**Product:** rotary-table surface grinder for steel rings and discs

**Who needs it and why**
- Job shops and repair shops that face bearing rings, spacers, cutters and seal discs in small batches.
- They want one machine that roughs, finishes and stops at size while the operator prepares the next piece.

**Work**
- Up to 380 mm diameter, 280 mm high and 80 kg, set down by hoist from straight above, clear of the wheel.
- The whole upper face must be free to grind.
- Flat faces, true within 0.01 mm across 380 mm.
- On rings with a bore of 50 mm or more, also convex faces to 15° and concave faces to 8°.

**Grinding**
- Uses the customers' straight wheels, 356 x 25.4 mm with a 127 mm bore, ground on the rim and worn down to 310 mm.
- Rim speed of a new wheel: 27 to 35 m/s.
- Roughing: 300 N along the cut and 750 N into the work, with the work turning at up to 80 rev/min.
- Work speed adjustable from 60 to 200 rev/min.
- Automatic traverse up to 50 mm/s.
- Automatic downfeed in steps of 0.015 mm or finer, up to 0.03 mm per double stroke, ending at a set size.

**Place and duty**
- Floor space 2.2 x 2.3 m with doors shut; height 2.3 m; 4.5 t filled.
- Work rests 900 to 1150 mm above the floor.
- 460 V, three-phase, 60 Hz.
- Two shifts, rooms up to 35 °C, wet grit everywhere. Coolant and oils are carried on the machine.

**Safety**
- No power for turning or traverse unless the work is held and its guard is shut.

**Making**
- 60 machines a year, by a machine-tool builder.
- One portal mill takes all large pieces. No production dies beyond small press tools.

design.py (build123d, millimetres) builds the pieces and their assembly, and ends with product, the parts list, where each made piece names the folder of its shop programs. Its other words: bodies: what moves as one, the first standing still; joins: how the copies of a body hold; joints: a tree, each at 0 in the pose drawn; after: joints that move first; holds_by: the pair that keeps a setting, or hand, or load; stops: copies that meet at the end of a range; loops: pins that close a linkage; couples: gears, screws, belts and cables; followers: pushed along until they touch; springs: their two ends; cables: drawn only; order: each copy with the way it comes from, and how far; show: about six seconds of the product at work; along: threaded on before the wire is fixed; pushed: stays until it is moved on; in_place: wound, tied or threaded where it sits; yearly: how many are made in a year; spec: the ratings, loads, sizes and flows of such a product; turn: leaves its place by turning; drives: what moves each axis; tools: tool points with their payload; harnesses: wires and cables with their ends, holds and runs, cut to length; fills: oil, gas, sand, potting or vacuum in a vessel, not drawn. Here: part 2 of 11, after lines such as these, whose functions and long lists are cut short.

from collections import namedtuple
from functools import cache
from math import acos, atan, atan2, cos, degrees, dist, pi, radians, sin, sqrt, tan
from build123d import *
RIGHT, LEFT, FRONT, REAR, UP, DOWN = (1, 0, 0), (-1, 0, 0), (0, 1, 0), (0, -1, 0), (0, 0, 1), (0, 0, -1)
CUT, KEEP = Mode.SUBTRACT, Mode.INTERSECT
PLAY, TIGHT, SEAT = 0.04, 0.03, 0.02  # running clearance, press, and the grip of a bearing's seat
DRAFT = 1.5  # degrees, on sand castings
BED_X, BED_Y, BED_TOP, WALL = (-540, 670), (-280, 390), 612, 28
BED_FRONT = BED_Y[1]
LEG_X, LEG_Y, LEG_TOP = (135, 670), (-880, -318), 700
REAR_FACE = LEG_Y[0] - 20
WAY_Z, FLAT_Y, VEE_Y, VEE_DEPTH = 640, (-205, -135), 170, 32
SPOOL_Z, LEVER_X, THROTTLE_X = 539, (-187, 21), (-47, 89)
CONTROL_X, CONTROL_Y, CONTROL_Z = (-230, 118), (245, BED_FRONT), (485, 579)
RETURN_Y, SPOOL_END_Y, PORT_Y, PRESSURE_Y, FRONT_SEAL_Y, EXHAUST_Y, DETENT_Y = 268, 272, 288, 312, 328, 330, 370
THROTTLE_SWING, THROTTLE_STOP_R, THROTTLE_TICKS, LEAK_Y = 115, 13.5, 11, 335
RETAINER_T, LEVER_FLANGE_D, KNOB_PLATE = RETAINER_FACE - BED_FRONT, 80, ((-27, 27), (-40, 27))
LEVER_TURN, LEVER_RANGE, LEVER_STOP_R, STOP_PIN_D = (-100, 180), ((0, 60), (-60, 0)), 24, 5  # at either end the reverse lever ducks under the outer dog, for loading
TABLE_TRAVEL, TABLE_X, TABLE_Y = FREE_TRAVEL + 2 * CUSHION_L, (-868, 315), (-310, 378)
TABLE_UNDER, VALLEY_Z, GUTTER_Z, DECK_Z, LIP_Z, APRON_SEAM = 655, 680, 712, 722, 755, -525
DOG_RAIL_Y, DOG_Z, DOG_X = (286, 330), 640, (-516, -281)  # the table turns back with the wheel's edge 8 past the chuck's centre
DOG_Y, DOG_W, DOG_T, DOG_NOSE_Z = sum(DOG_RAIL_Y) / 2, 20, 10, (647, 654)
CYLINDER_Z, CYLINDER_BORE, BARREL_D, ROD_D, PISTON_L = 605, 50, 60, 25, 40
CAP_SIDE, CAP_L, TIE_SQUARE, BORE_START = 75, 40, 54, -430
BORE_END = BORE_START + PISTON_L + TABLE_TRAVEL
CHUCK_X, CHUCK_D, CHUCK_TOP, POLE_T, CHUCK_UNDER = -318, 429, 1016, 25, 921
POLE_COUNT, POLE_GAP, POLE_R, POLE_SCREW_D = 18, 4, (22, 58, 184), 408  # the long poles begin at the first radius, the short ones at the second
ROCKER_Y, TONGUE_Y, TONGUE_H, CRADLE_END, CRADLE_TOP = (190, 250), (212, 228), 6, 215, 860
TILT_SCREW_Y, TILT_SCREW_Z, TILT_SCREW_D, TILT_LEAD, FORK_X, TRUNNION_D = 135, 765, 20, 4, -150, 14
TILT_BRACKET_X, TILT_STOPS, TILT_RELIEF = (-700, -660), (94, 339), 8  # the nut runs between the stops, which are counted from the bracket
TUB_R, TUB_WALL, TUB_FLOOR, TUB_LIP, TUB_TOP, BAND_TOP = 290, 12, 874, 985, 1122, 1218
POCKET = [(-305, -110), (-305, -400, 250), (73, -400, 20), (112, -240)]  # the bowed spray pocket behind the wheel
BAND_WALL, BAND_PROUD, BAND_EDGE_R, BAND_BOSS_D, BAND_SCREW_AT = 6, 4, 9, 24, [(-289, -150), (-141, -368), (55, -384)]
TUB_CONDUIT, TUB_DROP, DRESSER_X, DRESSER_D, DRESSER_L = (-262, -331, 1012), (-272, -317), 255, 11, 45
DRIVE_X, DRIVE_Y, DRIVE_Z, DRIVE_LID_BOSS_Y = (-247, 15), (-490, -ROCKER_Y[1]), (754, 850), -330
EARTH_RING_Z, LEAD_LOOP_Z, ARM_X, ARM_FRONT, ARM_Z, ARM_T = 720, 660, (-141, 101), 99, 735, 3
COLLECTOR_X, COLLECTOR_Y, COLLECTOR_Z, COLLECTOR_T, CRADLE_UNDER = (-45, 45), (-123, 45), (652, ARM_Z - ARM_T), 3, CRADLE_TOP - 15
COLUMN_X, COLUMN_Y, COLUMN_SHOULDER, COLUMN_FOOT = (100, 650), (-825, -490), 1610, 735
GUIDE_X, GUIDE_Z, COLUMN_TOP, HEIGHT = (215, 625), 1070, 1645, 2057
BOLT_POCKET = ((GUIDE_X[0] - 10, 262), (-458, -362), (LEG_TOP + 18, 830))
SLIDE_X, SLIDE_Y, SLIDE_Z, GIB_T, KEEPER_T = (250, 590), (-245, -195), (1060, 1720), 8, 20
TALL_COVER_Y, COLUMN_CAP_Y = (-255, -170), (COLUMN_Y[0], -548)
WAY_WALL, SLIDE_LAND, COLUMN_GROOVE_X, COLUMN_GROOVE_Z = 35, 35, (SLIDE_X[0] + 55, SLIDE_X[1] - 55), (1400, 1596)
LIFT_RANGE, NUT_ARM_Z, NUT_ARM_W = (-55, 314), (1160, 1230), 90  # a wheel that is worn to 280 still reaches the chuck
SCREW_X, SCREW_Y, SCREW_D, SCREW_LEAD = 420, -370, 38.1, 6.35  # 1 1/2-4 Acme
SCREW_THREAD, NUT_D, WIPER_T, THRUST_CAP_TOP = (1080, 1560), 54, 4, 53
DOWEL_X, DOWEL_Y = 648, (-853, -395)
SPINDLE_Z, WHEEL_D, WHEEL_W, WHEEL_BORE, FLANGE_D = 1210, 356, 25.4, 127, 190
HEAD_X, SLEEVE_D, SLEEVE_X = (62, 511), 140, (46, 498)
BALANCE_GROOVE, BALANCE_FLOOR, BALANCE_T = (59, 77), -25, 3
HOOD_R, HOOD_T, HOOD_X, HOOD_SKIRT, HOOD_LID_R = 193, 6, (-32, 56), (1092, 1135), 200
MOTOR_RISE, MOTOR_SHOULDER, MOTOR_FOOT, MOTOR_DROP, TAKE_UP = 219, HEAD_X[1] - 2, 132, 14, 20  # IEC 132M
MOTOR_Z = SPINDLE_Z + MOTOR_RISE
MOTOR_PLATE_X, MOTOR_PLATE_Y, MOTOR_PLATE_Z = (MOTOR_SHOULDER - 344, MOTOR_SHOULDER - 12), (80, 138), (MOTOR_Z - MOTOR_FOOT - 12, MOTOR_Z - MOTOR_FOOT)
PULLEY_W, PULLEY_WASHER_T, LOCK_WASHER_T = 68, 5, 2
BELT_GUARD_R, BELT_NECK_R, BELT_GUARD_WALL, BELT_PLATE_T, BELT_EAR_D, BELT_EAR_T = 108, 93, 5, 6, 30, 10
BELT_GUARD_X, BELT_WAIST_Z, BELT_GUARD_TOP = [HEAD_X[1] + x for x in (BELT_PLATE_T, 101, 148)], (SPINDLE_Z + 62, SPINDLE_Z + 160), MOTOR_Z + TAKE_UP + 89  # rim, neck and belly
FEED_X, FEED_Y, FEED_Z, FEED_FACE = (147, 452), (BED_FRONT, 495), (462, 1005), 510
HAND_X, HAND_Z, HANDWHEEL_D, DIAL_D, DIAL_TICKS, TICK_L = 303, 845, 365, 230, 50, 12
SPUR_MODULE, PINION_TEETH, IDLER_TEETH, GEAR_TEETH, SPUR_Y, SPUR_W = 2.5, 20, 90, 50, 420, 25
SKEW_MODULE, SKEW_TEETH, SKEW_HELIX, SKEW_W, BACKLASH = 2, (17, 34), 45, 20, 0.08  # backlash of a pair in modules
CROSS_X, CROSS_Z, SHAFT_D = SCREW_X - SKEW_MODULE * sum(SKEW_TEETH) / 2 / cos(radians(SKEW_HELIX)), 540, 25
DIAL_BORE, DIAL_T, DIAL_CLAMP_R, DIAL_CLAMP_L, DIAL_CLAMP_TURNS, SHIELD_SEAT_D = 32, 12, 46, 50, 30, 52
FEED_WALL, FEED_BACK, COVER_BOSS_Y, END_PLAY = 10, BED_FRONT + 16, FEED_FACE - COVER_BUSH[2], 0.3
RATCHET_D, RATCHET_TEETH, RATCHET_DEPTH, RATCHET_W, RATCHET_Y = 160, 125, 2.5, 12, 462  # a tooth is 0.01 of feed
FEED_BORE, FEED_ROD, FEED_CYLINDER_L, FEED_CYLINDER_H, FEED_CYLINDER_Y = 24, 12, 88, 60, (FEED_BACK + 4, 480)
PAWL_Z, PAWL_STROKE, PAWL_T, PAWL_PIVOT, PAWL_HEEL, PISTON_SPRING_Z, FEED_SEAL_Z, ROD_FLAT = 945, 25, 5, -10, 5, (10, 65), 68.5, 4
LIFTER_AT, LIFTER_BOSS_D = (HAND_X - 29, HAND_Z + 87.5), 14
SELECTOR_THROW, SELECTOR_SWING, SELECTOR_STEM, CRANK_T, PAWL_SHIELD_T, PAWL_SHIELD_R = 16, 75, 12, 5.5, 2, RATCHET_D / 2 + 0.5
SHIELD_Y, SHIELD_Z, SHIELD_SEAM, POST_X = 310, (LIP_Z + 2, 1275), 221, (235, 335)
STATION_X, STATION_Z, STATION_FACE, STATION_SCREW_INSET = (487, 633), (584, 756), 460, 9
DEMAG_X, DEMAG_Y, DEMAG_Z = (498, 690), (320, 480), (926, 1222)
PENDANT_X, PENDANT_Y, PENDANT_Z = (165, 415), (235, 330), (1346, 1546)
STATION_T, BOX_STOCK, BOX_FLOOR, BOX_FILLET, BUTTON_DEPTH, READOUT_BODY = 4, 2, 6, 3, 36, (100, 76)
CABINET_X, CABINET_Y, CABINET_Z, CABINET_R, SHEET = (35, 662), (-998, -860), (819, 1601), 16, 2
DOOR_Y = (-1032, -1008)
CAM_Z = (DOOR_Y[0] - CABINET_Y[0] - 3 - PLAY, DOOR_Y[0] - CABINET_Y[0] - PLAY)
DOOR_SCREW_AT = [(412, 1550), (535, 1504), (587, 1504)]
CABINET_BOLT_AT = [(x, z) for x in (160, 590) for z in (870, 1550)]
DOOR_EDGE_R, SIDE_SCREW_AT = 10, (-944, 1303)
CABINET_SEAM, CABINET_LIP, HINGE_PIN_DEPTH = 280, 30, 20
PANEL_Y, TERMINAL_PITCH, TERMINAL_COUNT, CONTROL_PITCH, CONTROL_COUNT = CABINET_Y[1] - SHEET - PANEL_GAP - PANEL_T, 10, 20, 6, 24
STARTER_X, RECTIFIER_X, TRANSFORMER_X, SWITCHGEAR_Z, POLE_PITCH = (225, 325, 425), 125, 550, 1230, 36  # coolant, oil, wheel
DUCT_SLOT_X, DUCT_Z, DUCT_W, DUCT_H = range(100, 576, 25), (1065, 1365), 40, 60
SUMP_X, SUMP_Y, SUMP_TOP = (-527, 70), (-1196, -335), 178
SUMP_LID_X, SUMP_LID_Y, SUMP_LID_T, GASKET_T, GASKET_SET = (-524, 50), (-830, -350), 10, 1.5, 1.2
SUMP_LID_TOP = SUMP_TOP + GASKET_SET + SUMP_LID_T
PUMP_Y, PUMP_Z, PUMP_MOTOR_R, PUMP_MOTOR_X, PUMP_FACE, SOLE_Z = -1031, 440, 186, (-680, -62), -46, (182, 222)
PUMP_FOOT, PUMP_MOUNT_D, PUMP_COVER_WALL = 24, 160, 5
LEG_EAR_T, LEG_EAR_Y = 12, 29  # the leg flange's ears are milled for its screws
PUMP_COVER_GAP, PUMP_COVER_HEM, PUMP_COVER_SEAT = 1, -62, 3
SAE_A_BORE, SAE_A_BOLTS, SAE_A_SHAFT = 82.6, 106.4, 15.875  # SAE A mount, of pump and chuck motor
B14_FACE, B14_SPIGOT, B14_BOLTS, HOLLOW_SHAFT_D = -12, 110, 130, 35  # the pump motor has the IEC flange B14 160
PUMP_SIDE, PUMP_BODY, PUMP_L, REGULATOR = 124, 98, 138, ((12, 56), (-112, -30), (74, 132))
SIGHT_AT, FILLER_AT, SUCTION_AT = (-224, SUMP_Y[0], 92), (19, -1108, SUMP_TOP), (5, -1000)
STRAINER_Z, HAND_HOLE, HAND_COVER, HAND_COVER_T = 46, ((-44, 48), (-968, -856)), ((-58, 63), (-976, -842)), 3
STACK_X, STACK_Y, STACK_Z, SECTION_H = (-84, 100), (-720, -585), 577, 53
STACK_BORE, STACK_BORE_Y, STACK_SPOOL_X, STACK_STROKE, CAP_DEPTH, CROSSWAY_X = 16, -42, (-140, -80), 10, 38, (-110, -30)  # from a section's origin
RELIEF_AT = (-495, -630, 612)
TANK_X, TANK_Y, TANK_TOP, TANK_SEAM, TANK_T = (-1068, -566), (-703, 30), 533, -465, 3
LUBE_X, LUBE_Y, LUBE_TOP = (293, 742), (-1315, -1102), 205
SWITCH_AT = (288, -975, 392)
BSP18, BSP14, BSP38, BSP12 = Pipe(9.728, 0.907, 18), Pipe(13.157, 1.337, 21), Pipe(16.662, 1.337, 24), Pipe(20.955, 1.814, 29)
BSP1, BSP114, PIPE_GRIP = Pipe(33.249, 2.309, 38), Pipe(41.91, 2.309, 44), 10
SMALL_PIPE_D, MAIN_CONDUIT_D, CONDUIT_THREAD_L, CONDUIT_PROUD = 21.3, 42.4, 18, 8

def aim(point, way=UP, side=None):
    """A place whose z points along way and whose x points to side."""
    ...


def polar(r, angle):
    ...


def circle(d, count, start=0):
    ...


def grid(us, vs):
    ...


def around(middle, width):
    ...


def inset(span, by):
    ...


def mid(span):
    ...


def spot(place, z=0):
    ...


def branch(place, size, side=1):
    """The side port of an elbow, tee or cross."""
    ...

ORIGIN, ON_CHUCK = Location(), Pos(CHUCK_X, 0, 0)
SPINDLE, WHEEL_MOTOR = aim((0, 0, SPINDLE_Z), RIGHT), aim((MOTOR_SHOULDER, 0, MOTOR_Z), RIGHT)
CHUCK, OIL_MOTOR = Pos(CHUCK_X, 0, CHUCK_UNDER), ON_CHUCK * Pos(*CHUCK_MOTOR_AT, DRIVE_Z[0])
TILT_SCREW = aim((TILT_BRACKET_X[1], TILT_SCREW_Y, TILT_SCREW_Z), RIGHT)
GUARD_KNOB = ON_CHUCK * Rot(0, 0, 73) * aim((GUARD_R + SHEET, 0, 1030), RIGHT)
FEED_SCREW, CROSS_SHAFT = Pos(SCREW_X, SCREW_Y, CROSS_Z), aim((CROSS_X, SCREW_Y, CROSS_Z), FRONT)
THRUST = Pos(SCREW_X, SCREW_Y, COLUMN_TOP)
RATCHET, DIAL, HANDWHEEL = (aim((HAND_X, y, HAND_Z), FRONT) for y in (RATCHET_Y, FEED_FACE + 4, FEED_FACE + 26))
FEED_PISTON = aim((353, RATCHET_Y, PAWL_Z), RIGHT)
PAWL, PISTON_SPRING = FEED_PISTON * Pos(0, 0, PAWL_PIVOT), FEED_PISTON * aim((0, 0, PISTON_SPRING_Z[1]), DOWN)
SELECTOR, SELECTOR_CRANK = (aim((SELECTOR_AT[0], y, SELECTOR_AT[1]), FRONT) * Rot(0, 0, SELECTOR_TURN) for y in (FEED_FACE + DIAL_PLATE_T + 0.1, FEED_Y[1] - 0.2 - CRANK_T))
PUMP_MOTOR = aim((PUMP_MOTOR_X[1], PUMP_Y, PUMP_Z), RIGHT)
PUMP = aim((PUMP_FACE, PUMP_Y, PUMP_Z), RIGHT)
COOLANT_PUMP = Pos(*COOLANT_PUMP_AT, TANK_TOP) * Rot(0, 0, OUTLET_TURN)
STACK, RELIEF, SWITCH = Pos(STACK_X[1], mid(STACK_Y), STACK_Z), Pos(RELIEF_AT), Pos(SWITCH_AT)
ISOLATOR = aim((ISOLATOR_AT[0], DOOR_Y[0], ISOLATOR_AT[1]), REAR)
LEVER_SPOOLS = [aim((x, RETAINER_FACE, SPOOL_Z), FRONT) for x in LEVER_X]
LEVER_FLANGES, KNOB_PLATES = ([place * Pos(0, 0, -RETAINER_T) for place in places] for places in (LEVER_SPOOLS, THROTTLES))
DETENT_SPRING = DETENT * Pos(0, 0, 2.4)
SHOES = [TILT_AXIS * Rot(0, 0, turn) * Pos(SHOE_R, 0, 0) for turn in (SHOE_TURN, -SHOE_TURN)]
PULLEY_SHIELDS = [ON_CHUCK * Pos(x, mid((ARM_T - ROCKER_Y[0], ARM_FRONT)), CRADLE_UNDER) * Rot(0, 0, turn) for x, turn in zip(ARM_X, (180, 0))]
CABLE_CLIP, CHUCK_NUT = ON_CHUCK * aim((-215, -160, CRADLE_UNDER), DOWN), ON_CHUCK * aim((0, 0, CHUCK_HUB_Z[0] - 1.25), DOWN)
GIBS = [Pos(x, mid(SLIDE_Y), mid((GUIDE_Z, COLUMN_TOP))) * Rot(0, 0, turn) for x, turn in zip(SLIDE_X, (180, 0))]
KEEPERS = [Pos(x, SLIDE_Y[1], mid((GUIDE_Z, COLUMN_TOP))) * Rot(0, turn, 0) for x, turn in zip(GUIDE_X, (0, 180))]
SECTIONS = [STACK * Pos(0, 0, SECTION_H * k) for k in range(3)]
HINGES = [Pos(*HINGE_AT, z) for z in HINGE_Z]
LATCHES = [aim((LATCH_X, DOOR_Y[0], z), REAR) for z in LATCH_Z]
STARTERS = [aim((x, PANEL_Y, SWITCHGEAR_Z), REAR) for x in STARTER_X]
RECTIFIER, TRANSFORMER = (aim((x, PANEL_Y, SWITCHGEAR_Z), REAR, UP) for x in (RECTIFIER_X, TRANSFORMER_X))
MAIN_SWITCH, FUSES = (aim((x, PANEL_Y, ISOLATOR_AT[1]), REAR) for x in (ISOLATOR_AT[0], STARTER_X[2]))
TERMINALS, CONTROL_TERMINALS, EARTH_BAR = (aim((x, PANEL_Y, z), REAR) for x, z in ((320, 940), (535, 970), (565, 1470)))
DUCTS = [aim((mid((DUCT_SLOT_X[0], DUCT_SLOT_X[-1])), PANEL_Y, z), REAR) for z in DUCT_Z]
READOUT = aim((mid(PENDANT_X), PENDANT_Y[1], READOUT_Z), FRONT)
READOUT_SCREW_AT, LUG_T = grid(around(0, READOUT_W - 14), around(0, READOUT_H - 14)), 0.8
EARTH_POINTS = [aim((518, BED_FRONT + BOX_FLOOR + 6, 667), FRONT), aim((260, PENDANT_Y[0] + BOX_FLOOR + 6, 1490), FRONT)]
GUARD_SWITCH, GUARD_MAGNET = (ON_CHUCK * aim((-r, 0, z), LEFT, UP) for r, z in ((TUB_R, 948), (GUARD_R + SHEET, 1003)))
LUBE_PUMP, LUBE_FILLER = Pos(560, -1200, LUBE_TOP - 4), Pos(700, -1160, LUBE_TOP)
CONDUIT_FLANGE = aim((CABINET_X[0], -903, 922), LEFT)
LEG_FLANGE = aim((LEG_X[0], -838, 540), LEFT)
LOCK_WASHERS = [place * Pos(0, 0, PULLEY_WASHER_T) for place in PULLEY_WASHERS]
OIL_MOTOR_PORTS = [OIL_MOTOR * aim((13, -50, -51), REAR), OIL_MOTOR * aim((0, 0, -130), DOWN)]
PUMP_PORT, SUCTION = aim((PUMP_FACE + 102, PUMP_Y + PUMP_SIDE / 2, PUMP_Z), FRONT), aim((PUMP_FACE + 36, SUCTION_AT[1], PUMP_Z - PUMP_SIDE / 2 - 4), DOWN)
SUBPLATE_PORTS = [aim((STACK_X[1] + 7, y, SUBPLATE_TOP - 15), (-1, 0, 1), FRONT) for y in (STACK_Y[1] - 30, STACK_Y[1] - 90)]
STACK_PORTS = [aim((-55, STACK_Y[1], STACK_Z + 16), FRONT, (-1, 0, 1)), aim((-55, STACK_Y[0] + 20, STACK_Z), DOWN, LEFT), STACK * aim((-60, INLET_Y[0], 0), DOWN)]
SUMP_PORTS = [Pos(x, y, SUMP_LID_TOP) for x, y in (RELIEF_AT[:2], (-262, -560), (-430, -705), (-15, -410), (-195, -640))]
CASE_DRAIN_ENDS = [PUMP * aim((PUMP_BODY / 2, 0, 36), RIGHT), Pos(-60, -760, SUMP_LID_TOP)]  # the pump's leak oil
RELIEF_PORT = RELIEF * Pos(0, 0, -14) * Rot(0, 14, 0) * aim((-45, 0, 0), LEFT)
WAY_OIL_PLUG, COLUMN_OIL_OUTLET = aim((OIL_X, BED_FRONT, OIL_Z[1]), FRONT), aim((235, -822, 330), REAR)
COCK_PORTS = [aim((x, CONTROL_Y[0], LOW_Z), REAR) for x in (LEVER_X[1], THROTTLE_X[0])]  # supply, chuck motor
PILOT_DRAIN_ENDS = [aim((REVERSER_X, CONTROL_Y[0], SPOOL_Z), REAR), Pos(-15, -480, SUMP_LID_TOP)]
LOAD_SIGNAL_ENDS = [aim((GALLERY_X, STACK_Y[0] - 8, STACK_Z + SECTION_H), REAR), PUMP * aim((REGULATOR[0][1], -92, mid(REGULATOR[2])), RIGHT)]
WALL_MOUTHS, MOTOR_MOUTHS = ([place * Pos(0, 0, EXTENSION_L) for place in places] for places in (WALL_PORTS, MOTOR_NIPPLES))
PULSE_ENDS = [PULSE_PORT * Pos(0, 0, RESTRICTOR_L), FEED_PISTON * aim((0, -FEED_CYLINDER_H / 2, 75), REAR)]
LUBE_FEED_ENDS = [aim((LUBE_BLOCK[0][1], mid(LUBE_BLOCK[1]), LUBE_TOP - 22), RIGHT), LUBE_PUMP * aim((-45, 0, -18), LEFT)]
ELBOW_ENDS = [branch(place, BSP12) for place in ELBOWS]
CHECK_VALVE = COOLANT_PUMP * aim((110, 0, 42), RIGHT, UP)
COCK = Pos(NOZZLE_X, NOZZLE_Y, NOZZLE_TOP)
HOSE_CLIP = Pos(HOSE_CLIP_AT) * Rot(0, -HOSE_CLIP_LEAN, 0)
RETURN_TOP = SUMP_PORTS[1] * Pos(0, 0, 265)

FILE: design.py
HOSE_ENDS = [ELBOW_ENDS[0], *SUBPLATE_PORTS, ELBOW_ENDS[2], RELIEF_PORT * Pos(0, 0, 110), OIL_MOTOR_PORTS[1], PUMP_PORT, ELBOW_ENDS[1], STACK_PORTS[2],
             RETURN_TOP, SUMP_PORTS[2], ELBOW_ENDS[3], *MOTOR_MOUTHS[1:], *COCK_PORTS]
COOLANT_ENDS = [CHECK_VALVE * Pos(0, 0, 265), COCK * Pos(0, 0, 45) * Rot(0, 0, -122)]
ANGLE_GLAND, ANGLE_MOUTH = aim((CABINET_X[0], -903, 1431), LEFT, (0, 1, -3)), Pos(0, 0, 18) * Rot(0, 45, 0) * Pos(0, 0, 6)
CABINET_GLANDS = [aim((130, -950, CABINET_Z[0]), DOWN), aim((SWITCH_AT[0] - 62 - BSP12.reach, SWITCH_AT[1], CABINET_Z[0]), DOWN)]
CONDUIT_ELBOWS = [CONDUIT_FLANGE * Pos(0, 0, 55) * Rot(0, 0, 90), COOLANT_PUMP * aim((75, -45, 215), REAR, DOWN) * Rot(0, 0, 20), SWITCH * aim((-62, 0, 290), LEFT, UP),
                  PUMP_MOTOR * aim((-221, -162, -246), REAR, UP), aim((CABINET_X[1] - SHEET, -910, 1300), RIGHT, (0, 1, 1)), aim((BED_X[1], 280, 440), RIGHT, UP)]
UNIT_GLANDS = [ON_CHUCK * aim(TUB_CONDUIT, (3, -4, 7), (4, 3, 0)), WHEEL_MOTOR * Pos(-146, 0, -80)]
DEMAG_GLAND = aim((666, 425, DEMAG_Z[0]), DOWN)
CONNECTORS = [*UNIT_GLANDS, *(branch(place, BSP12) for place in CONDUIT_ELBOWS), DEMAG_GLAND, *CABINET_GLANDS]
RELIEF_PIPE_L = RELIEF_AT[2] - 50 - SUMP_LID_TOP
MAIN_CONDUIT, SMALL_CONDUIT = Pos(525, -930, CABINET_Z[0]), Pos(445, -925, CABINET_Z[0])
WALL_GLANDS = [*CABINET_GLANDS, ANGLE_GLAND, CONDUIT_ELBOWS[4] * Pos(0, 0, SHEET)]
GLAND_NUTS = [*(place * aim((0, 0, -SHEET), DOWN) for place in WALL_GLANDS), SMALL_CONDUIT * Pos(0, 0, SHEET), SMALL_CONDUIT * Pos(0, 0, -5)]
MAIN_NUTS = [MAIN_CONDUIT * Pos(0, 0, z) for z in (SHEET, -5)]
CONDUIT_BODY_Z, CONDUIT_BODY_TOP, CONDUIT_WAY_Z, CABLE_WAYS = (185, 312), 335, 248, [(580, 165), (490, 165)]
MAIN_CONDUIT_WALL, SMALL_CONDUIT_WALL, SMALL_CONDUIT_R = 3.2, 2.6, 32
SMALL_CONDUIT_PATH = [(0, 0, CONDUIT_PROUD), (0, 0, -239), (-45, -30, -329), (-45, 42, -329)]
BED_GLANDS = [aim((BED_X[1], y, 400), RIGHT) for y in (335, 220)]
STATION_GLAND, PENDANT_GLAND = aim((STATION_X[1] - 3, 407, 667), RIGHT), aim((PENDANT_X[1] - 3.5, 260, 1510), RIGHT)
BODY_GLAND, LUBE_GLAND = aim((*spot(MAIN_CONDUIT)[:2], CONDUIT_BODY_Z[0]), DOWN), aim((spot(LUBE_PUMP)[0], LUBE_Y[1], 175), FRONT)
CABLE_GLANDS = [*BED_GLANDS, STATION_GLAND, PENDANT_GLAND, BODY_GLAND, LUBE_GLAND]
CABLE_NUTS = [PENDANT_GLAND * aim((0, 0, -4.5), DOWN), LUBE_GLAND * aim((0, 0, -TANK_T), DOWN)]
SUPPLY_GLAND = aim((CABINET_X[1], PANEL_Y - 45, DUCT_Z[1]), RIGHT)
TIE_MOUNTS = [aim((CABINET_X[0] + SHEET, *SIDE_SCREW_AT), RIGHT, UP), *(aim((BED_X[1] + 3, spot(BED_GLANDS[1])[1], z), RIGHT, UP) for z in (630, 810)),
              aim((618, PANEL_Y, 1130), REAR, UP), aim((482, PANEL_Y, SWITCHGEAR_Z), REAR, UP), aim((345, PANEL_Y, 1398), REAR), aim((565, PANEL_Y, 1515), REAR, UP),
              aim((76, PANEL_Y, DUCT_Z[0]), REAR, UP), aim((BED_X[1] + 3, spot(BED_GLANDS[1])[1], 720), RIGHT, UP)]
TUBE_CLIP = aim((417, FEED_BACK, 750), FRONT, DOWN)  # keeps the feed cylinder's tube off the idler
FLANGE_RELIEF, BALANCE_AT = ((WHEEL_BORE - PLAY) / 2, (WHEEL_BORE - PLAY) / 2 + 12), circle(sum(BALANCE_GROOVE), 12, 15)
BALANCE_WEIGHTS = [SPINDLE * Pos(0, 0, BALANCE_FLOOR) * Rot(0, 0, turn) for turn in range(15, 360, 120)]
COLUMN_OIL_PORT = aim((GUIDE_X[1], SLIDE_Y[0] - 17, COLUMN_GROOVE_Z[1] - 6), RIGHT)
TUBE_ENDS = [*PULSE_ENDS, *LUBE_FEED_ENDS, COLUMN_OIL_OUTLET, COLUMN_OIL_PORT, *PILOT_DRAIN_ENDS, *LOAD_SIGNAL_ENDS, *CASE_DRAIN_ENDS]


CAP, HEX, BUTTON, GRUB, PIN = "ISO4762", "ISO4017", "ISO7380", "ISO4026", "ISO2338"
SCREW_NAMES = {CAP: "Cap screw M", HEX: "Hex screw M", BUTTON: "Button screw M", GRUB: "Set screw M", PIN: "Pin "}
CLEAR = {4: 4.5, 5: 5.5, 6: 6.6, 8: 9, 10: 11, 12: 13.5, 16: 17.5}
PITCH = {4: 0.7, 5: 0.8, 6: 1, 8: 1.25, 10: 1.5, 12: 1.75, 16: 2}
CAP_HEAD, BUTTON_HEAD = {4: 7, 5: 8.5, 6: 10, 8: 13, 10: 16, 12: 18, 16: 24}, {4: 7.6, 5: 9.5, 6: 10.5, 8: 14}
HEX_FLATS, HEX_HEAD, NUT_HEIGHT = {4: 7, 6: 10, 8: 13, 10: 16, 12: 18, 16: 24, 24: 36}, {6: 4, 8: 5.3, 10: 6.4, 12: 7.5, 16: 10}, {4: 3.2, 6: 5.2, 8: 6.8, 10: 8.4, 16: 14.8}
KEYS = {SAE_A_SHAFT: (3.97, 3.97, 2.2), 25: (8, 7, 4), 38: (10, 8, 5), 42: (12, 8, 5), 55: (16, 10, 6)}  # width, height, depth in the shaft
Screws = namedtuple("Screws", "kind d length grip sunk places")
Spring = namedtuple("Spring", "wire outer coils free fitted")
STACK_SPRING_L = STACK_SPOOL_X[0] + STACK_X[1] - STACK_X[0] + CAP_DEPTH
SPRINGS = {
    "Detent spring": Spring(0.8, 6, 6, 15, CONTROL_Z[1] - 8 - spot(DETENT_SPRING)[2]),
    "Foot spring": Spring(1.4, 14, 20, 102, STACK_SPRING_L),  # opens at 1 bar
    "Reducing spring": Spring(2.8, 15, 20, 98, STACK_SPRING_L),  # shuts at 20 bar
    "Piston spring": Spring(1.8, 23, 10, 89, PISTON_SPRING_Z[1] - PISTON_SPRING_Z[0]),  # 38 to 66 N: returns against its seal, into the pilot's open drain
    "Pawl spring": Spring(0.4, 3.2, 12, 15, 12),
}


def screws(kind, d, length, grip, way, level, points, sunk=0, on=(ORIGIN,)):
    """Screws whose heads bear at level and look along way; grip is what they pass before their thread."""
    axis = [abs(c) for c in way].index(1)
    return Screws(kind, d, length, grip, sunk, [frame * aim((*p[:axis], level, *p[axis:]), way) for frame in on for p in points])


def cross_pin(d, length, z, *on):
    return screws(PIN, d, length, 0, RIGHT, -length / 2, [(0, z)], on=on)


# Set screws, studs, the piston, the rod nut, and screws that clamp less than their diameter go in with medium thread lock; plugs and spool caps with sealant.
SCREWS = {
    "Rear cover screw": screws(CAP, 16, 45, 8, REAR, LEG_Y[0] - 8, [*grid((178, 636), (154, 449)), (178, 60)], 12),
    "Front cover screw": screws(BUTTON, 6, 16, 3, FRONT, BED_FRONT + 3, grid((-498, 100, 427), (275, 420))),
    "Hatch screw": screws(BUTTON, 6, 16, 3, FRONT, BED_FRONT + 3, grid((460, 615), (268,))),
    "Chart screw": screws(BUTTON, 4, 12, 4, FRONT, BED_FRONT + 4, grid((-347, 28), (240, 429))),
    "Hatch plate screw": screws(BUTTON, 4, 12, 5, FRONT, BED_FRONT + 5, grid((491, 591), (300, 422))),
    "Control valve screw": screws(CAP, 10, 35, BED_TOP - 14 - CONTROL_Z[1], UP, BED_TOP - 14, grid((-214, -100, 55), (BED_FRONT - 19,)), 14),
    "Lever flange screw": screws(BUTTON, 4, 12, RETAINER_T, UP, RETAINER_T, circle(LEVER_FLANGE_D - 10, 2), on=LEVER_FLANGES),
    "Knob plate screw": screws(BUTTON, 4, 12, RETAINER_T, UP, RETAINER_T, grid((-20, 20), (20,)), on=KNOB_PLATES),
    "Detent screw": screws(GRUB, 8, 8, 0, UP, CONTROL_Z[1], [(LEVER_X[0], DETENT_Y)]),
    "Cylinder screw": screws(CAP, 10, 35, 16, UP, CYLINDER_Z - CAP_SIDE / 2 + 16, grid((BORE_START - 24, BORE_END + 24), (-52, 52))),
    "Dog screw": screws(HEX, 8, 25, DOG_T + 4, DOWN, DOG_Z - DOG_T, grid(DOG_X, (DOG_Y,))),  # a spanner reaches them through the slit under the aprons
    "Apron screw": screws(BUTTON, 6, 12, 3, FRONT, TABLE_Y[1] + 3, [*grid((-505, -280, -135, 110), (730,)), (-505, 706)]),
    "End apron screw": screws(BUTTON, 6, 12, 3, FRONT, TABLE_Y[1] + 3, grid((-820, -545), (706, 735))),
    "Rear apron screw": screws(BUTTON, 5, 10, 3, REAR, TABLE_Y[0] - 3, grid((-830, -600), (665,))),
    "Wiper screw": screws(BUTTON, 5, 16, 6, RIGHT, TABLE_X[1] + 6, grid((*around(mid(FLAT_Y), 50), *around(VEE_Y, 50)), (TABLE_UNDER + 5,))),
    "Tilt bracket screw": screws(CAP, 10, 35, 15, UP, VALLEY_Z + 15, grid((mid(TILT_BRACKET_X),), around(TILT_SCREW_Y, 78))),
    "Tilt wheel pin": cross_pin(5, 32, -52, TILT_SCREW),
    "Shoe screw": screws(CAP, 12, 60, 46, UP, 46, [(0, 0)], 14, SHOES),
    "Tub screw": screws(CAP, 10, 30, TUB_FLOOR - CRADLE_TOP, UP, TUB_FLOOR, grid((-165, 150), (-202, 202)), on=[ON_CHUCK]),
    "Pole plate screw": screws(CAP, 6, 16, 6, UP, CHUCK_TOP - POLE_T + 6, circle(POLE_SCREW_D, POLE_COUNT // 2), POLE_T - 6, [ON_CHUCK]),
    "Chuck screw": screws(CAP, 10, 70, 52, UP, 58, circle(64, 6, 30), 12, [CHUCK]),
    "Drive housing screw": screws(CAP, 10, 30, 10, REAR, DRIVE_Y[1] - 10, [(-212, 830), (-175, 812), (55, 830), (55, 790)], on=[ON_CHUCK]),
    "Oil motor screw": screws(CAP, 10, 30, 19, DOWN, -14, circle(SAE_A_BOLTS, 2), on=[OIL_MOTOR]),
    "Oil pulley screw": screws(GRUB, 6, 10, 0, FRONT, 22.5, [(0, 20)], on=[OIL_MOTOR]),
    "Drive lid screw": screws(CAP, 5, 12, 3, UP, DRIVE_Z[1] + 3, grid(inset(DRIVE_X, 12), (DRIVE_Y[0] + 12, DRIVE_LID_BOSS_Y)), 6, [ON_CHUCK]),
    "Motor skirt screw": screws(BUTTON, 5, 10, SHEET, REAR, DRIVE_Y[0] - SHEET, grid((-215, -20), (DRIVE_Z[0] + 6,)), on=[ON_CHUCK]),
    "Brush arm screw": screws(CAP, 5, 12, ARM_T, FRONT, ARM_T - ROCKER_Y[0], grid((-50, 50), (770,)), on=[ON_CHUCK]),
    "Arm flange screw": screws(BUTTON, 5, 10, ARM_T, DOWN, CRADLE_UNDER - ARM_T, grid((-90, 70), (ARM_FRONT + 17,)), on=[ON_CHUCK]),
    "Pulley shield screw": screws(BUTTON, 5, 10, SHEET, DOWN, -SHEET, grid((16,), (-70, 70)), on=PULLEY_SHIELDS),
    "Brush holder screw": screws(BUTTON, 4, 12, ARM_T, UP, ARM_Z, grid((-12, 20), (-54,)), on=[ON_CHUCK]),
    "Collector screw": screws(BUTTON, 4, 12, COLLECTOR_T, RIGHT, COLLECTOR_X[1], grid((-54,), (695, 715)), on=[ON_CHUCK]),
    "Cable clip screw": screws(BUTTON, 5, 8, 1, UP, 1, [(0, 0)], on=[CABLE_CLIP]),
    "Band screw": screws(CAP, 6, 70, 58, UP, TUB_TOP + 58, BAND_SCREW_AT, BAND_TOP - TUB_TOP - 58, [ON_CHUCK]),
    "Baffle screw": screws(BUTTON, 5, 10, SHEET, REAR, ROCKER_Y[1] - TUB_WALL - SHEET, grid((165, 198), (1090,)), on=[ON_CHUCK]),
    "Corner plate screw": screws(BUTTON, 5, 12, 3, FRONT, ROCKER_Y[1] + 3, [(-332, 962), (-226, 962), (-332, 928), (-226, 910)], on=[ON_CHUCK]),
    "Controller screw": screws(CAP, 8, 55, 41, RIGHT, POCKET[0][0] + TUB_WALL, grid((-230, -175), (1030,)), on=[ON_CHUCK]),
    "Dresser screw": screws(GRUB, 6, 20, 0, RIGHT, DRESSER_X + (DRESSER_D - PLAY) / 2 + 20, [(0, TUB_LIP - 12)], 5, [ON_CHUCK]),
    "Guard knob screw": screws(BUTTON, 6, 12, SHEET, DOWN, -SHEET - 0.05, [(0, 0)], on=[GUARD_KNOB]),
    "Column screw": screws(CAP, 16, 45, 18, UP, LEG_TOP + 18, [*grid((210, 380, 550), DOWEL_Y[:1]), *grid((236,), inset(BOLT_POCKET[1], 26)), *grid((DOWEL_X,), around(DOWEL_Y[1], 90))], 18),
    "Column dowel": screws(PIN, 12, 50, 0, UP, LEG_TOP - 18, grid((DOWEL_X,), DOWEL_Y)),
    "Column cap screw": screws(CAP, 8, 55, 40, UP, COLUMN_SHOULDER + 40, grid((150, 600), (-775, -595)), 12),
    "Feed nut screw": screws(CAP, 8, 30, 14, DOWN, NUT_ARM_Z[0] - 14, circle(72, 4, 45), on=[Pos(SCREW_X, SCREW_Y, 0)]),
    "Gib screw": screws(GRUB, 10, 45, 0, RIGHT, GIB_T + 43, grid((0,), range(-208, 209, 104)), on=GIBS),
    "Slot cover screw": screws(HEX, 6, 16, WIPER_T + SHEET, DOWN, SLIDE_Z[0] - WIPER_T - SHEET, grid(range(270, 571, 100), (SLIDE_Y[0] + 22,))),
    "Keeper screw": screws(CAP, 12, 30, 8, FRONT, 8, grid((13.5,), range(-260, 261, 104)), 13, KEEPERS),
    "Thrust housing screw": screws(CAP, 8, 25, 12, UP, 12, circle(88, 4, 45), on=[THRUST]),
    "Screw gear pin": cross_pin(8, 40, -21, FEED_SCREW * Rot(0, 0, -90)),
    "Cross pinion pin": cross_pin(6, 36, 26, CROSS_SHAFT * Rot(0, 0, 90)),
    "Feed gear pin": cross_pin(6, 45, SPUR_Y + SPUR_W + 11 - SCREW_Y, CROSS_SHAFT * Rot(0, 0, 180)),
    "Handwheel pin": cross_pin(6, 45, 9, HANDWHEEL),
    "Lever pin": cross_pin(5, 45, 14, *(place * Rot(0, 0, 90) for place in LEVER_SPOOLS)),
    "Lever stop pin": screws(PIN, STOP_PIN_D, 10, 0, FRONT, BED_FRONT, grid(LEVER_X, (SPOOL_Z - LEVER_STOP_R,))),
    "Throttle stop pin": screws(PIN, STOP_PIN_D, 10, 0, FRONT, BED_FRONT + 0.2, grid(THROTTLE_X, (SPOOL_Z - THROTTLE_STOP_R,))),
    "Dial screw": screws(GRUB, 6, 20, 0, RIGHT, (DIAL_BORE - SEAT) / 2 + 20, [(0, 16.5)], on=[DIAL]),
    "Pawl pin": cross_pin(5, 12, 0, PAWL),
    "Guide pin": screws(PIN, 5, 32, 0, RIGHT, -15, [(-ROD_FLAT - 2.55, 5)], on=[FEED_PISTON]),
    "Crank pin": screws(PIN, 5, 10, 0, UP, CRANK_T - 10, [(-SELECTOR_THROW, 0)], on=[SELECTOR_CRANK]),
    "Lifter pin": screws(PIN, 5, 45, 0, REAR, RATCHET_Y + 40, [LIFTER_AT]),
    "Tall cover screw": screws(BUTTON, 6, 16, 6, UP, COLUMN_TOP + 6, grid((260, 420, 580), (TALL_COVER_Y[0] - 18,))),
    "Splash guard screw": screws(BUTTON, 8, 20, 3, LEFT, COLUMN_X[0] - 3, grid((-540,), (860, 1120, 1380))),
    "Splash stay screw": screws(HEX, 8, 25, 6, FRONT, COLUMN_Y[1] + 6, grid((150,), (1485, 1530))),
    "Feed box screw": screws(CAP, 12, 40, 16, FRONT, BED_FRONT + 16, [(180, 495), (180, 580), (255, 495), (428, 580), (428, 495)]),
    "Tube clip screw": screws(BUTTON, 5, 8, 1, UP, 1, [(0, 0)], on=[TUBE_CLIP]),
    "Feed cylinder screw": screws(CAP, 6, 70, 60, FRONT, FEED_CYLINDER_Y[0] + 60, grid((372, 408), around(PAWL_Z, 38)), 10),
    "Feed cover screw": screws(CAP, 6, 16, 6, FRONT, FEED_Y[1] + 6, grid(inset(FEED_X, 8), (510, 670, 900)), 10),
    "Feed cover dowel": screws(PIN, 6, 36, 0, FRONT, FEED_FACE - 36, list(zip(inset(FEED_X, 8), (840, 780)))),
    "Dial plate screw": screws(BUTTON, 4, 12, 3, FRONT, FEED_FACE + 3, [(170, 718), (430, 718), (HAND_X, 975)]),
    "Shaft cap screw": screws(BUTTON, 5, 12, 4, FRONT, FEED_FACE + 4, grid(around(CROSS_X, 60), around(CROSS_Z, 66))),
    "Front cap screw": screws(CAP, 6, 16, 5, DOWN, SLEEVE_X[0] - 5, circle(124, 6), 8, [SPINDLE]),
    "Rear cap screw": screws(CAP, 6, 16, 5, UP, SLEEVE_X[1] + 5, circle(116, 4, 45), 8, [SPINDLE]),
    "Sleeve screw": screws(CAP, 8, 30, HEAD_X[0] - SLEEVE_X[0], DOWN, SLEEVE_X[0], circle(160, 6, 30), on=[SPINDLE]),
    "Balance screw": screws(BUTTON, 6, 12, BALANCE_T, DOWN, BALANCE_FLOOR - BALANCE_T, BALANCE_AT[::4], on=[SPINDLE]),
    "Hood screw": screws(HEX, 8, 25, HOOD_T, DOWN, HOOD_X[1], circle(210, 4, 45), on=[SPINDLE]),
    "Wheel flange screw": screws(CAP, 8, 25, 9, DOWN, -18, circle(100, 6), 9, [SPINDLE]),
    "Hood lid screw": screws(BUTTON, 6, 12, HOOD_LID_R - HOOD_R - 0.2, RIGHT, HOOD_LID_R, [(0, HOOD_X[0] + 10)], on=[SPINDLE * Rot(0, 0, turn) for turn in (15, 90, 165)]),
    "Wheel motor screw": screws(HEX, 10, 25, 14, UP, MOTOR_PLATE_Z[1] + 14, grid((MOTOR_SHOULDER - 89, MOTOR_SHOULDER - 267), (-108, 108))),
    "Belt plate screw": screws(BUTTON, 8, 20, BELT_PLATE_T, UP, HEAD_X[1] + BELT_PLATE_T, [polar(90, turn) for turn in (20, 160, 230, 310)], on=[SPINDLE]),
    "Spindle pulley screw": screws(HEX, 12, 30, PULLEY_WASHER_T + LOCK_WASHER_T, UP, LOCK_WASHER_T, [(0, 0)], on=LOCK_WASHERS[:1]),
    "Motor pulley screw": screws(HEX, 12, 30, PULLEY_WASHER_T + LOCK_WASHER_T, UP, LOCK_WASHER_T, [(0, 0)], on=LOCK_WASHERS[1:]),
    "Belt guard screw": screws(CAP, 6, 16, BELT_EAR_T, RIGHT, BELT_GUARD_X[0] + BELT_EAR_T, [*grid((-83, 83), (SPINDLE_Z - 83,)), *grid((-103, 103), (MOTOR_Z + 35,))]),
    "End guard screw": screws(BUTTON, 6, 16, 3, RIGHT, BED_X[1] + 3, grid((-180, 70, 320), (585,))),
    "Post screw": screws(CAP, 10, 25, 5, REAR, SHIELD_Y - 3, grid(inset(POST_X, 22), (830, 950)), 38),
    "Pendant screw": screws(CAP, 6, 16, 6, DOWN, PENDANT_Z[0] - 6, grid(inset(POST_X, -14), (SHIELD_Y - 20,))),
    "Pendant plate screw": screws(BUTTON, 4, 12, STATION_T, FRONT, PENDANT_Y[1], grid(inset(PENDANT_X, 8), inset(PENDANT_Z, 8))),

    "Readout screw": screws(BUTTON, 4, 12, STATION_T, DOWN, -STATION_T, READOUT_SCREW_AT[1:], on=[READOUT]),
    "Plate earth screw": screws(BUTTON, 4, 12, STATION_T + LUG_T, DOWN, -STATION_T - LUG_T, READOUT_SCREW_AT[:1], on=[READOUT]),
    "Earth screw": screws(BUTTON, 4, 8, LUG_T, UP, LUG_T, [(0, 0)], on=EARTH_POINTS),
    "Guard switch screw": screws(BUTTON, 4, 12, 5, UP, 5, grid((-12, 12), (0,)), 12, [GUARD_SWITCH]),
    "Guard magnet screw": screws(BUTTON, 4, 12, 5 + SHEET + 0.1, UP, 5, grid((-12, 12), (0,)), 12, [GUARD_MAGNET]),
    "Shield screw": screws(BUTTON, 4, 8, 2 * SHEET, FRONT, SHIELD_Y + 2 * SHEET, grid((SHIELD_SEAM - 12,), (1030, 1140, 1250))),
    "Station screw": screws(CAP, 5, 75, STATION_FACE - BED_FRONT, FRONT, STATION_FACE, grid(*[inset(span, STATION_SCREW_INSET) for span in (STATION_X, STATION_Z)])),
    "Demagnetiser screw": screws(CAP, 6, 16, 5, DOWN, DEMAG_Z[0] - 5, grid((540, 620), (352,))),
    "Cabinet screw": screws(HEX, 10, 25, CABINET_Y[1] - PANEL_Y, REAR, PANEL_Y, CABINET_BOLT_AT),
    "Starter screw": screws(BUTTON, 5, 8, 5, UP, 5, grid((0,), (-82, 82)), on=STARTERS),
    "Switchgear screw": screws(BUTTON, 5, 8, 5, UP, 5, grid((-65, 65), (0,)), on=[MAIN_SWITCH, FUSES, TRANSFORMER, RECTIFIER]),
    "Terminal rail screw": screws(BUTTON, 5, 8, 5, UP, 5, grid(around(0, TERMINAL_PITCH * TERMINAL_COUNT + 20), (0,)), on=[TERMINALS]),
    "Control rail screw": screws(BUTTON, 5, 8, 5, UP, 5, grid(around(0, CONTROL_PITCH * CONTROL_COUNT + 20), (0,)), on=[CONTROL_TERMINALS]),
    "Earth bar screw": screws(BUTTON, 5, 16, 13, UP, 13, grid((-42, 42), (0,)), on=[EARTH_BAR]),
    "Duct screw": screws(BUTTON, 4, 8, 5, UP, 5, grid((-237.5, -37.5, 187.5), (0,)), on=DUCTS),
    "Side screw": screws(BUTTON, 4, 12, SHEET + 5, DOWN, -SHEET, grid((-12, 12), (0,)), on=TIE_MOUNTS[:1]),
    "Tie mount screw": screws(BUTTON, 4, 8, 5, UP, 5, grid((-12, 12), (0,)), on=TIE_MOUNTS[1:]),
    "Latch screw": screws(BUTTON, 4, 8, 0, DOWN, CAM_Z[0], [(0, 0)], on=LATCHES),
    "Hinge pin": screws(PIN, 6, 45, 0, UP, -HINGE_PIN_DEPTH, [(0, 0)], on=HINGES),
    "Door screw": screws(BUTTON, 6, 16, SHEET, REAR, DOOR_Y[0], DOOR_SCREW_AT),
    "Isolator screw": screws(BUTTON, 4, 12, 4, UP, 2, grid((-44, 44), (-35, 35)), on=[ISOLATOR]),
    "Conduit flange screw": screws(BUTTON, 4, 12, 6 + SHEET, UP, 6, circle(68, 4, 45), on=[CONDUIT_FLANGE]),
    "Hose clip screw": screws(BUTTON, 5, 8, 3, REAR, 9.5, grid(around(0, 50), (0,)), on=[HOSE_CLIP]),
    "Conduit body screw": screws(CAP, 6, 70, 58, REAR, REAR_FACE - 58, [(503, 205), (547, 290)]),
    "Leg flange screw": screws(HEX, 10, 25, LEG_EAR_T, UP, LEG_EAR_T, grid((0,), (-42, 42)), on=[LEG_FLANGE]),
    "Reservoir lid screw": screws(HEX, 8, 25, SUMP_LID_T + GASKET_SET, UP, SUMP_LID_TOP, grid((-505, -237, 30), inset(SUMP_LID_Y, 14))),
    "Sole plate screw": screws(HEX, 12, 50, 32, UP, SOLE_Z[1] - 8, [*grid((-88,), around(PUMP_Y, 170)), *grid((-500,), around(PUMP_Y, 130))], 9),
    "Eye hole screw": screws(HEX, 10, 25, 0, REAR, SUMP_Y[0], [(-324, mid(SOLE_Z))]),  # keeps dirt out of the hole for the eye bolt by which the plate is lifted
    "Pump motor screw": screws(HEX, 12, 50, PUMP_FOOT, UP, SOLE_Z[1] + PUMP_FOOT, grid((-497, -199), around(PUMP_Y, 292))),
    "Pump mount screw": screws(CAP, 8, 30, 16, UP, B14_FACE + 16, circle(B14_BOLTS, 4, 45), 12, [PUMP_MOTOR]),
    "Pump screw": screws(CAP, 10, 25, 12, UP, 12, circle(SAE_A_BOLTS, 2, 90), PUMP_L, [PUMP]),
    "Pump cover screw": screws(BUTTON, 5, 12, PUMP_COVER_SEAT, UP, PUMP_L + PUMP_COVER_SEAT, grid((-28, 28), (0,)), PUMP_COVER_WALL - PUMP_COVER_SEAT, [PUMP]),
    "Sight glass screw": screws(BUTTON, 5, 16, 8, UP, 8, circle(94, 6), on=[aim(SIGHT_AT, REAR)]),
    "Filler screw": screws(HEX, 6, 16, 6, UP, 6, grid((0,), (-70, 70)), on=[Pos(FILLER_AT)]),
    "Strainer cover screw": screws(BUTTON, 5, 12, HAND_COVER_T, UP, SUMP_TOP + HAND_COVER_T, grid(inset(HAND_COVER[0], 7), (-930, -856))),
    "Subplate screw": screws(CAP, 10, 35, 16, LEFT, LEG_X[0] - 16, grid(around(mid(STACK_Y), 120), (STACK_Z + 4, STACK_Z + 2 * SECTION_H)), 20),
    "Valve section screw": screws(CAP, 8, 200, STACK_X[1] - STACK_X[0], LEFT, STACK_X[0] - STACK_X[1], grid((-5,), (12, SECTION_H - 12)), on=SECTIONS),
    "Coolant pump screw": screws(HEX, 6, 16, 8, UP, 8, circle(156, 4, 45), on=[COOLANT_PUMP]),
    "Lubricator lid screw": screws(CAP, 6, 16, 4, UP, LUBE_TOP, grid(inset(LUBE_X, 14), inset(LUBE_Y, 18))),
    "Lubricator pump screw": screws(BUTTON, 5, 12, 4, UP, 4, grid((0,), (-35, 35)), on=[LUBE_PUMP]),
}
TILT_STOP_NUTS = [TILT_SCREW * Pos(0, 0, TILT_STOPS[1] + NUT_HEIGHT[16] * k) for k in range(2)]
SMALL_NUTS = [(name, place * aim((0, 0, -SCREWS[name].grip), DOWN)) for name in ("Shield screw", "Guard magnet screw", "Side screw", "Conduit flange screw") for place in SCREWS[name].places]


# ---------------------------------------------------------------- Features

def about(datum, sizes_from=ORIGIN):
    """Features inside are sized from the machine's zero, or from sizes_from; the piece's origin is its datum."""
    return Locations(datum.inverse() * sizes_from)


def chamfered(points):
    """Each corner (u, v, -chamfer) becomes two."""
    for before, p, after in zip([points[-1], *points], points, [*points[1:], points[0]]):
        if len(p) == 3 and p[2] < 0:
            yield from (tuple(Vector(p[:2]) - (Vector(q[:2]) - Vector(p[:2])).normalized() * p[2])[:2] for q in (before, after))
        else:
            yield p


def outline(points):
    """A sketch through corners (u, v), (u, v, radius) or (u, v, -chamfer)."""
    with BuildSketch(mode=Mode.PRIVATE) as sketch:
        Polygon(*[p[:2] for p in chamfered(points)], align=None)
        for u, v, r in (p for p in points if len(p) == 3 and p[2] > 0):
            fillet(sketch.vertices().sort_by_distance((u, v, 0))[0], r)
    return sketch.sketch


def corners(u, v, r=0):
    return [(u[0], v[0], r), (u[1], v[0], r), (u[1], v[1], r), (u[0], v[1], r)]


def drafted(points, parting, end, mode=Mode.ADD, edge=0):
    """An anticlockwise outline on the parting, drawn in by the foundry's draft as far as the level end; edge rounds that end."""
    way = 1 if end > parting else -1
    solid = Solid.extrude_taper(outline([(u, way * v, *r) for u, v, *r in points[::way]]).face(), (0, 0, abs(end - parting)), DRAFT)
    solid = solid.fillet(edge, solid.faces().sort_by(Axis.Z)[-1].edges()) if edge else solid
    add(solid.moved(aim((0, 0, parting), (0, 0, way))), mode=mode)


def prism(axis, points, span, mode=Mode.ADD, edges=(0, 0)):
    """An outline extruded along X (y, z), Y (x, z) or Z (x, y); edges rounds its two ends, or chamfers them if negative."""
    plane, way = {"X": (Plane.YZ, Axis.X), "Y": (Plane.XZ, Axis.Y), "Z": (Plane.XY, Axis.Z)}[axis]
    face = outline(points).face().moved(Pos(way.direction * min(span)) * plane.location)
    solid = extrude(face, abs(span[1] - span[0]), dir=way.direction, mode=Mode.PRIVATE).solid()
    for end, r in zip((0, -1), edges):
        if r:
            rim = solid.faces().sort_by(way)[end].edges()
            solid = solid.fillet(r, rim) if r > 0 else solid.chamfer(-r, None, rim)
    add(solid, mode=mode)


def block(x, y, z, mode=Mode.ADD, r=0, axis="Z", edges=(0, 0)):
    """A block between three spans, with corners of radius r along axis."""
    u, v, span = {"X": (y, z, x), "Y": (x, z, y), "Z": (x, y, z)}[axis]
    prism(axis, corners(u, v, r), span, mode, edges)


def rounds(d, axis, centres, span, mode=Mode.ADD):
    """Bosses or bores along an axis."""
    k, way = "XYZ".index(axis), {"X": RIGHT, "Y": FRONT, "Z": UP}[axis]
    add([Solid.make_cylinder(d / 2, abs(span[1] - span[0]), Plane(aim((*c[:k], min(span), *c[k:]), way))) for c in centres], mode=mode)


def disc(d, span, mode=Mode.ADD):
    rounds(d, "Z", [(0, 0)], span, mode)


def turned(profile, mode=Mode.ADD):
    """A profile of (radius, z) revolved about z."""
    add(revolve(outline(profile).face().moved(Plane.XZ.location), Axis.Z, mode=Mode.PRIVATE).solid(), mode=mode)


def stepped(start, steps, bore=0, mode=Mode.ADD, edge=0, root=0):
    """A shaft or bore along z from start, as (diameter, where that step ends); edge chamfers its outer corners, or a step's own third size does; root rounds its inner ones."""
    sizes, profile, z = [0, *[step[0] for step in steps], 0], [], start
    for before, (d, end, *own), after in zip(sizes, steps, sizes[2:]):
        size = own[0] if own else edge
        profile += [(d / 2, at, -size if d - other > 2 * size else root * (other - d > 4 * root)) for at, other in ((z, before), (end, after))]
        z = end
    mouth = -edge if bore else 0
    turned([(bore / 2, start, mouth), *profile, (bore / 2, z, mouth)], mode)


def lead_in(d, z, way, size=1):
    """A chamfer at the mouth of a bore on the z axis, which opens toward way."""
    turned([(0, z), (d / 2 + size, z), (d / 2, z - way * size), (0, z - way * size)], CUT)


def sector(r, z, angles, mode=Mode.ADD):
    """A part of a ring about z."""
    face = outline([(r[0], z[0]), (r[1], z[0]), (r[1], z[1]), (r[0], z[1])]).face()
    add(Solid.revolve(face.moved(Rot(0, 0, angles[0]) * Plane.XZ.location), angles[1] - angles[0], Axis.Z), mode=mode)


def hexagon(flats, span, mode=Mode.ADD):
    prism("Z", circle(flats / cos(pi / 6), 6), span, mode)


def beside(points, by):
    """The line that runs so far to the right of an open line, its bends concentric."""
    ways = [(Vector(b[:2]) - Vector(a[:2])).normalized() for a, b in zip(points, points[1:])]
    line = []
    for p, a, b in zip(points, [ways[0], *ways], [*ways, ways[-1]]):
        shift = Vector(a.Y + b.Y, -a.X - b.X) * (by / (1 + a.dot(b)))
        line.append((p[0] + shift.X, p[1] + shift.Y, p[2] + (by if a.cross(b).Z > 0 else -by) if len(p) == 3 else 0))
    return line


def folded(axis, points, t, span, mode=Mode.ADD):
    """Bent sheet: points give one face with its radii, and the metal lies to their right."""
    prism(axis, [*points, *beside(points, t)[::-1]], span, mode)


def bent_tube(d, wall, points, r):
    with BuildLine(mode=Mode.PRIVATE) as path:
        FilletPolyline(*points, radius=r)
    start = Plane(points[0], z_dir=Vector(points[1]) - Vector(points[0]))
    add(Solid.sweep(Face(Wire.make_circle(d / 2, start), [Wire.make_circle(d / 2 - wall, start)]), path.wire()))


def core_size(d, pitch):
    """The stock drill for a tap."""
    step = 0.05 if d - pitch <= 13 else 0.25
    return round(int(round((d - pitch) / step, 3)) * step, 2)


def drilled(steps, top=0):
    """The room of a hole below top, as (diameter, where that step ends); the last step ends in the drill's point."""
    profile, z = [(0, top)], top
    for d, end in steps:
        profile += [(d / 2, z), (d / 2, end)]
        z = end
    with BuildPart(mode=Mode.PRIVATE) as tool:
        turned([*profile, (0, z - d / 2 / tan(radians(59)))])
    return tool.part.solid()


def tap_steps(d, pitch, depth):
    return [(d, -depth), (core_size(d, pitch), -depth - 2 * pitch)]


@cache
def screw_hole(kind, d, length, grip, sunk):
    if kind == PIN:
        return drilled([(d, -3), (d - 0.2, -4)], length + 3)
    if kind == GRUB:
        return Solid.make_cylinder(d / 2, length + 7 + sunk, Plane.XY.offset(-length - 1))
    head = CAP_HEAD[d] + 2 if kind == CAP else 3 * d
    return drilled([*[(head, 0)] * bool(sunk), *[(CLEAR[d], -grip)] * bool(grip), *tap_steps(d, PITCH[d], length + 2 * PITCH[d])], sunk)


def cut_at(datum, tool, places):
    add([tool.moved(datum.inverse() * place) for place in places], mode=CUT)


def holes(datum, *names):
    """Counterbores, clearance holes and threads for the screws named."""
    add([screw_hole(*SCREWS[name][:5]).moved(datum.inverse() * place) for name in names for place in SCREWS[name].places], mode=CUT)


def pin_seats(datum, name):
    """Reamed under size, so that the pins named are a press fit."""
    kind, d, length, _, _, places = SCREWS[name]
    cut_at(datum, drilled([(d - SEAT, -3), (d - 0.2, -4)], length + 3), places)


def ports(datum, size, places, depth=PIPE_GRIP + 3):
    """Tapped holes; size begins with the thread's diameter and pitch."""
    cut_at(datum, drilled(tap_steps(*size[:2], depth)), places)


def pipe_end(size, span):
    """A die takes the pipe down to its thread."""
    stepped(span[0], [(size.d + 2, span[1])], size.d, CUT)


def conduit_entry(datum, place):
    """In a bought unit's terminal box."""
    cut_at(datum, Solid.make_cylinder(BSP12.d / 2, PIPE_GRIP + 4), flipped([place]))


def passages(datum, *rows):
    """Drillings, as (pipe thread at the mouth or None, diameter, depth, places)."""
    tools = [(drilled([(d, -depth)]) + drilled(tap_steps(*size[:2], PIPE_GRIP + 3)) if size else drilled([(d, -depth)]), places) for size, d, depth, places in rows]
    add([tool.solid().moved(datum.inverse() * place) for tool, places in tools for place in places], mode=CUT)


def seal_seats(datum, bore, places):
    """Recesses in a face for O-rings of 2 mm cord."""
    cut_at(datum, Solid.make_cylinder(bore / 2 + 2.25, 1.5, Plane.XY.offset(-1.5)), places)


def flipped(places):
    """The same mouths, seen from the piece that lies against them."""
    return [place * Rot(180, 0, 0) for place in places]


def gland(d, cord, way):
    """Floor diameter and width of the groove for an O-ring that seals on diameter d; way is -1 in a piston and 1 in a bore."""
    return d + way * 1.7 * cord, 1.34 * cord


def seal_groove(d, cord, z, way, root=0):
    floor, width = gland(d, cord, way)
    mouth, (z0, z1) = d / 2 - way * 0.1, around(z, width)
    turned([(mouth, z0), (floor / 2, z0, root), (floor / 2, z1, root), (mouth, z1)], CUT)


def keyseat(d, z, length, root=0):
    width, height, depth = KEYS[d]
    block((d / 2 - depth, d / 2 + 1), around(0, width), around(z, length), CUT, width / 2 - 0.01, "X", (root, 0))


def keyed_bore(d, span):
    width, height, depth = KEYS[d]
    disc(d, span, CUT)
    block((0, d / 2 - depth + height + 0.3), around(0, width), span, CUT)


def gear_face(module, teeth, helix=0):
    """Involute teeth of 20 degrees across the axis; the first tooth points along x."""
    pitch_r = module * teeth / 2 / cos(radians(helix))
    pressure = atan(tan(radians(20)) / cos(radians(helix)))
    base_r, root_r, tip_r = pitch_r * cos(pressure), pitch_r - 1.25 * module, pitch_r + module
    low_r, backlash = max(base_r, root_r), BACKLASH * module

    def half(r):
        roll = acos(min(1, base_r / r))
        return degrees(pi / 2 / teeth - backlash / 4 / pitch_r + tan(pressure) - pressure - tan(roll) + roll)

    edges = []
    for k in range(teeth):
        at = 360 * k / teeth
        for side in (-1, 1):
            edges.append(Edge.make_three_point_arc(*[polar(r, at + side * half(r)) for r in (low_r, mid((low_r, tip_r)), tip_r)]))
            if low_r > root_r:
                edges.append(Edge.make_line(*[polar(r, at + side * half(low_r)) for r in (root_r, low_r)]))
        edges.append(Edge.make_three_point_arc(*[polar(tip_r, at + side * half(tip_r)) for side in (-1, 0, 1)]))
        edges.append(Edge.make_three_point_arc(*[polar(root_r, at + turn) for turn in (half(low_r), 180 / teeth, 360 / teeth - half(low_r))]))
    return Face(Wire(edges))
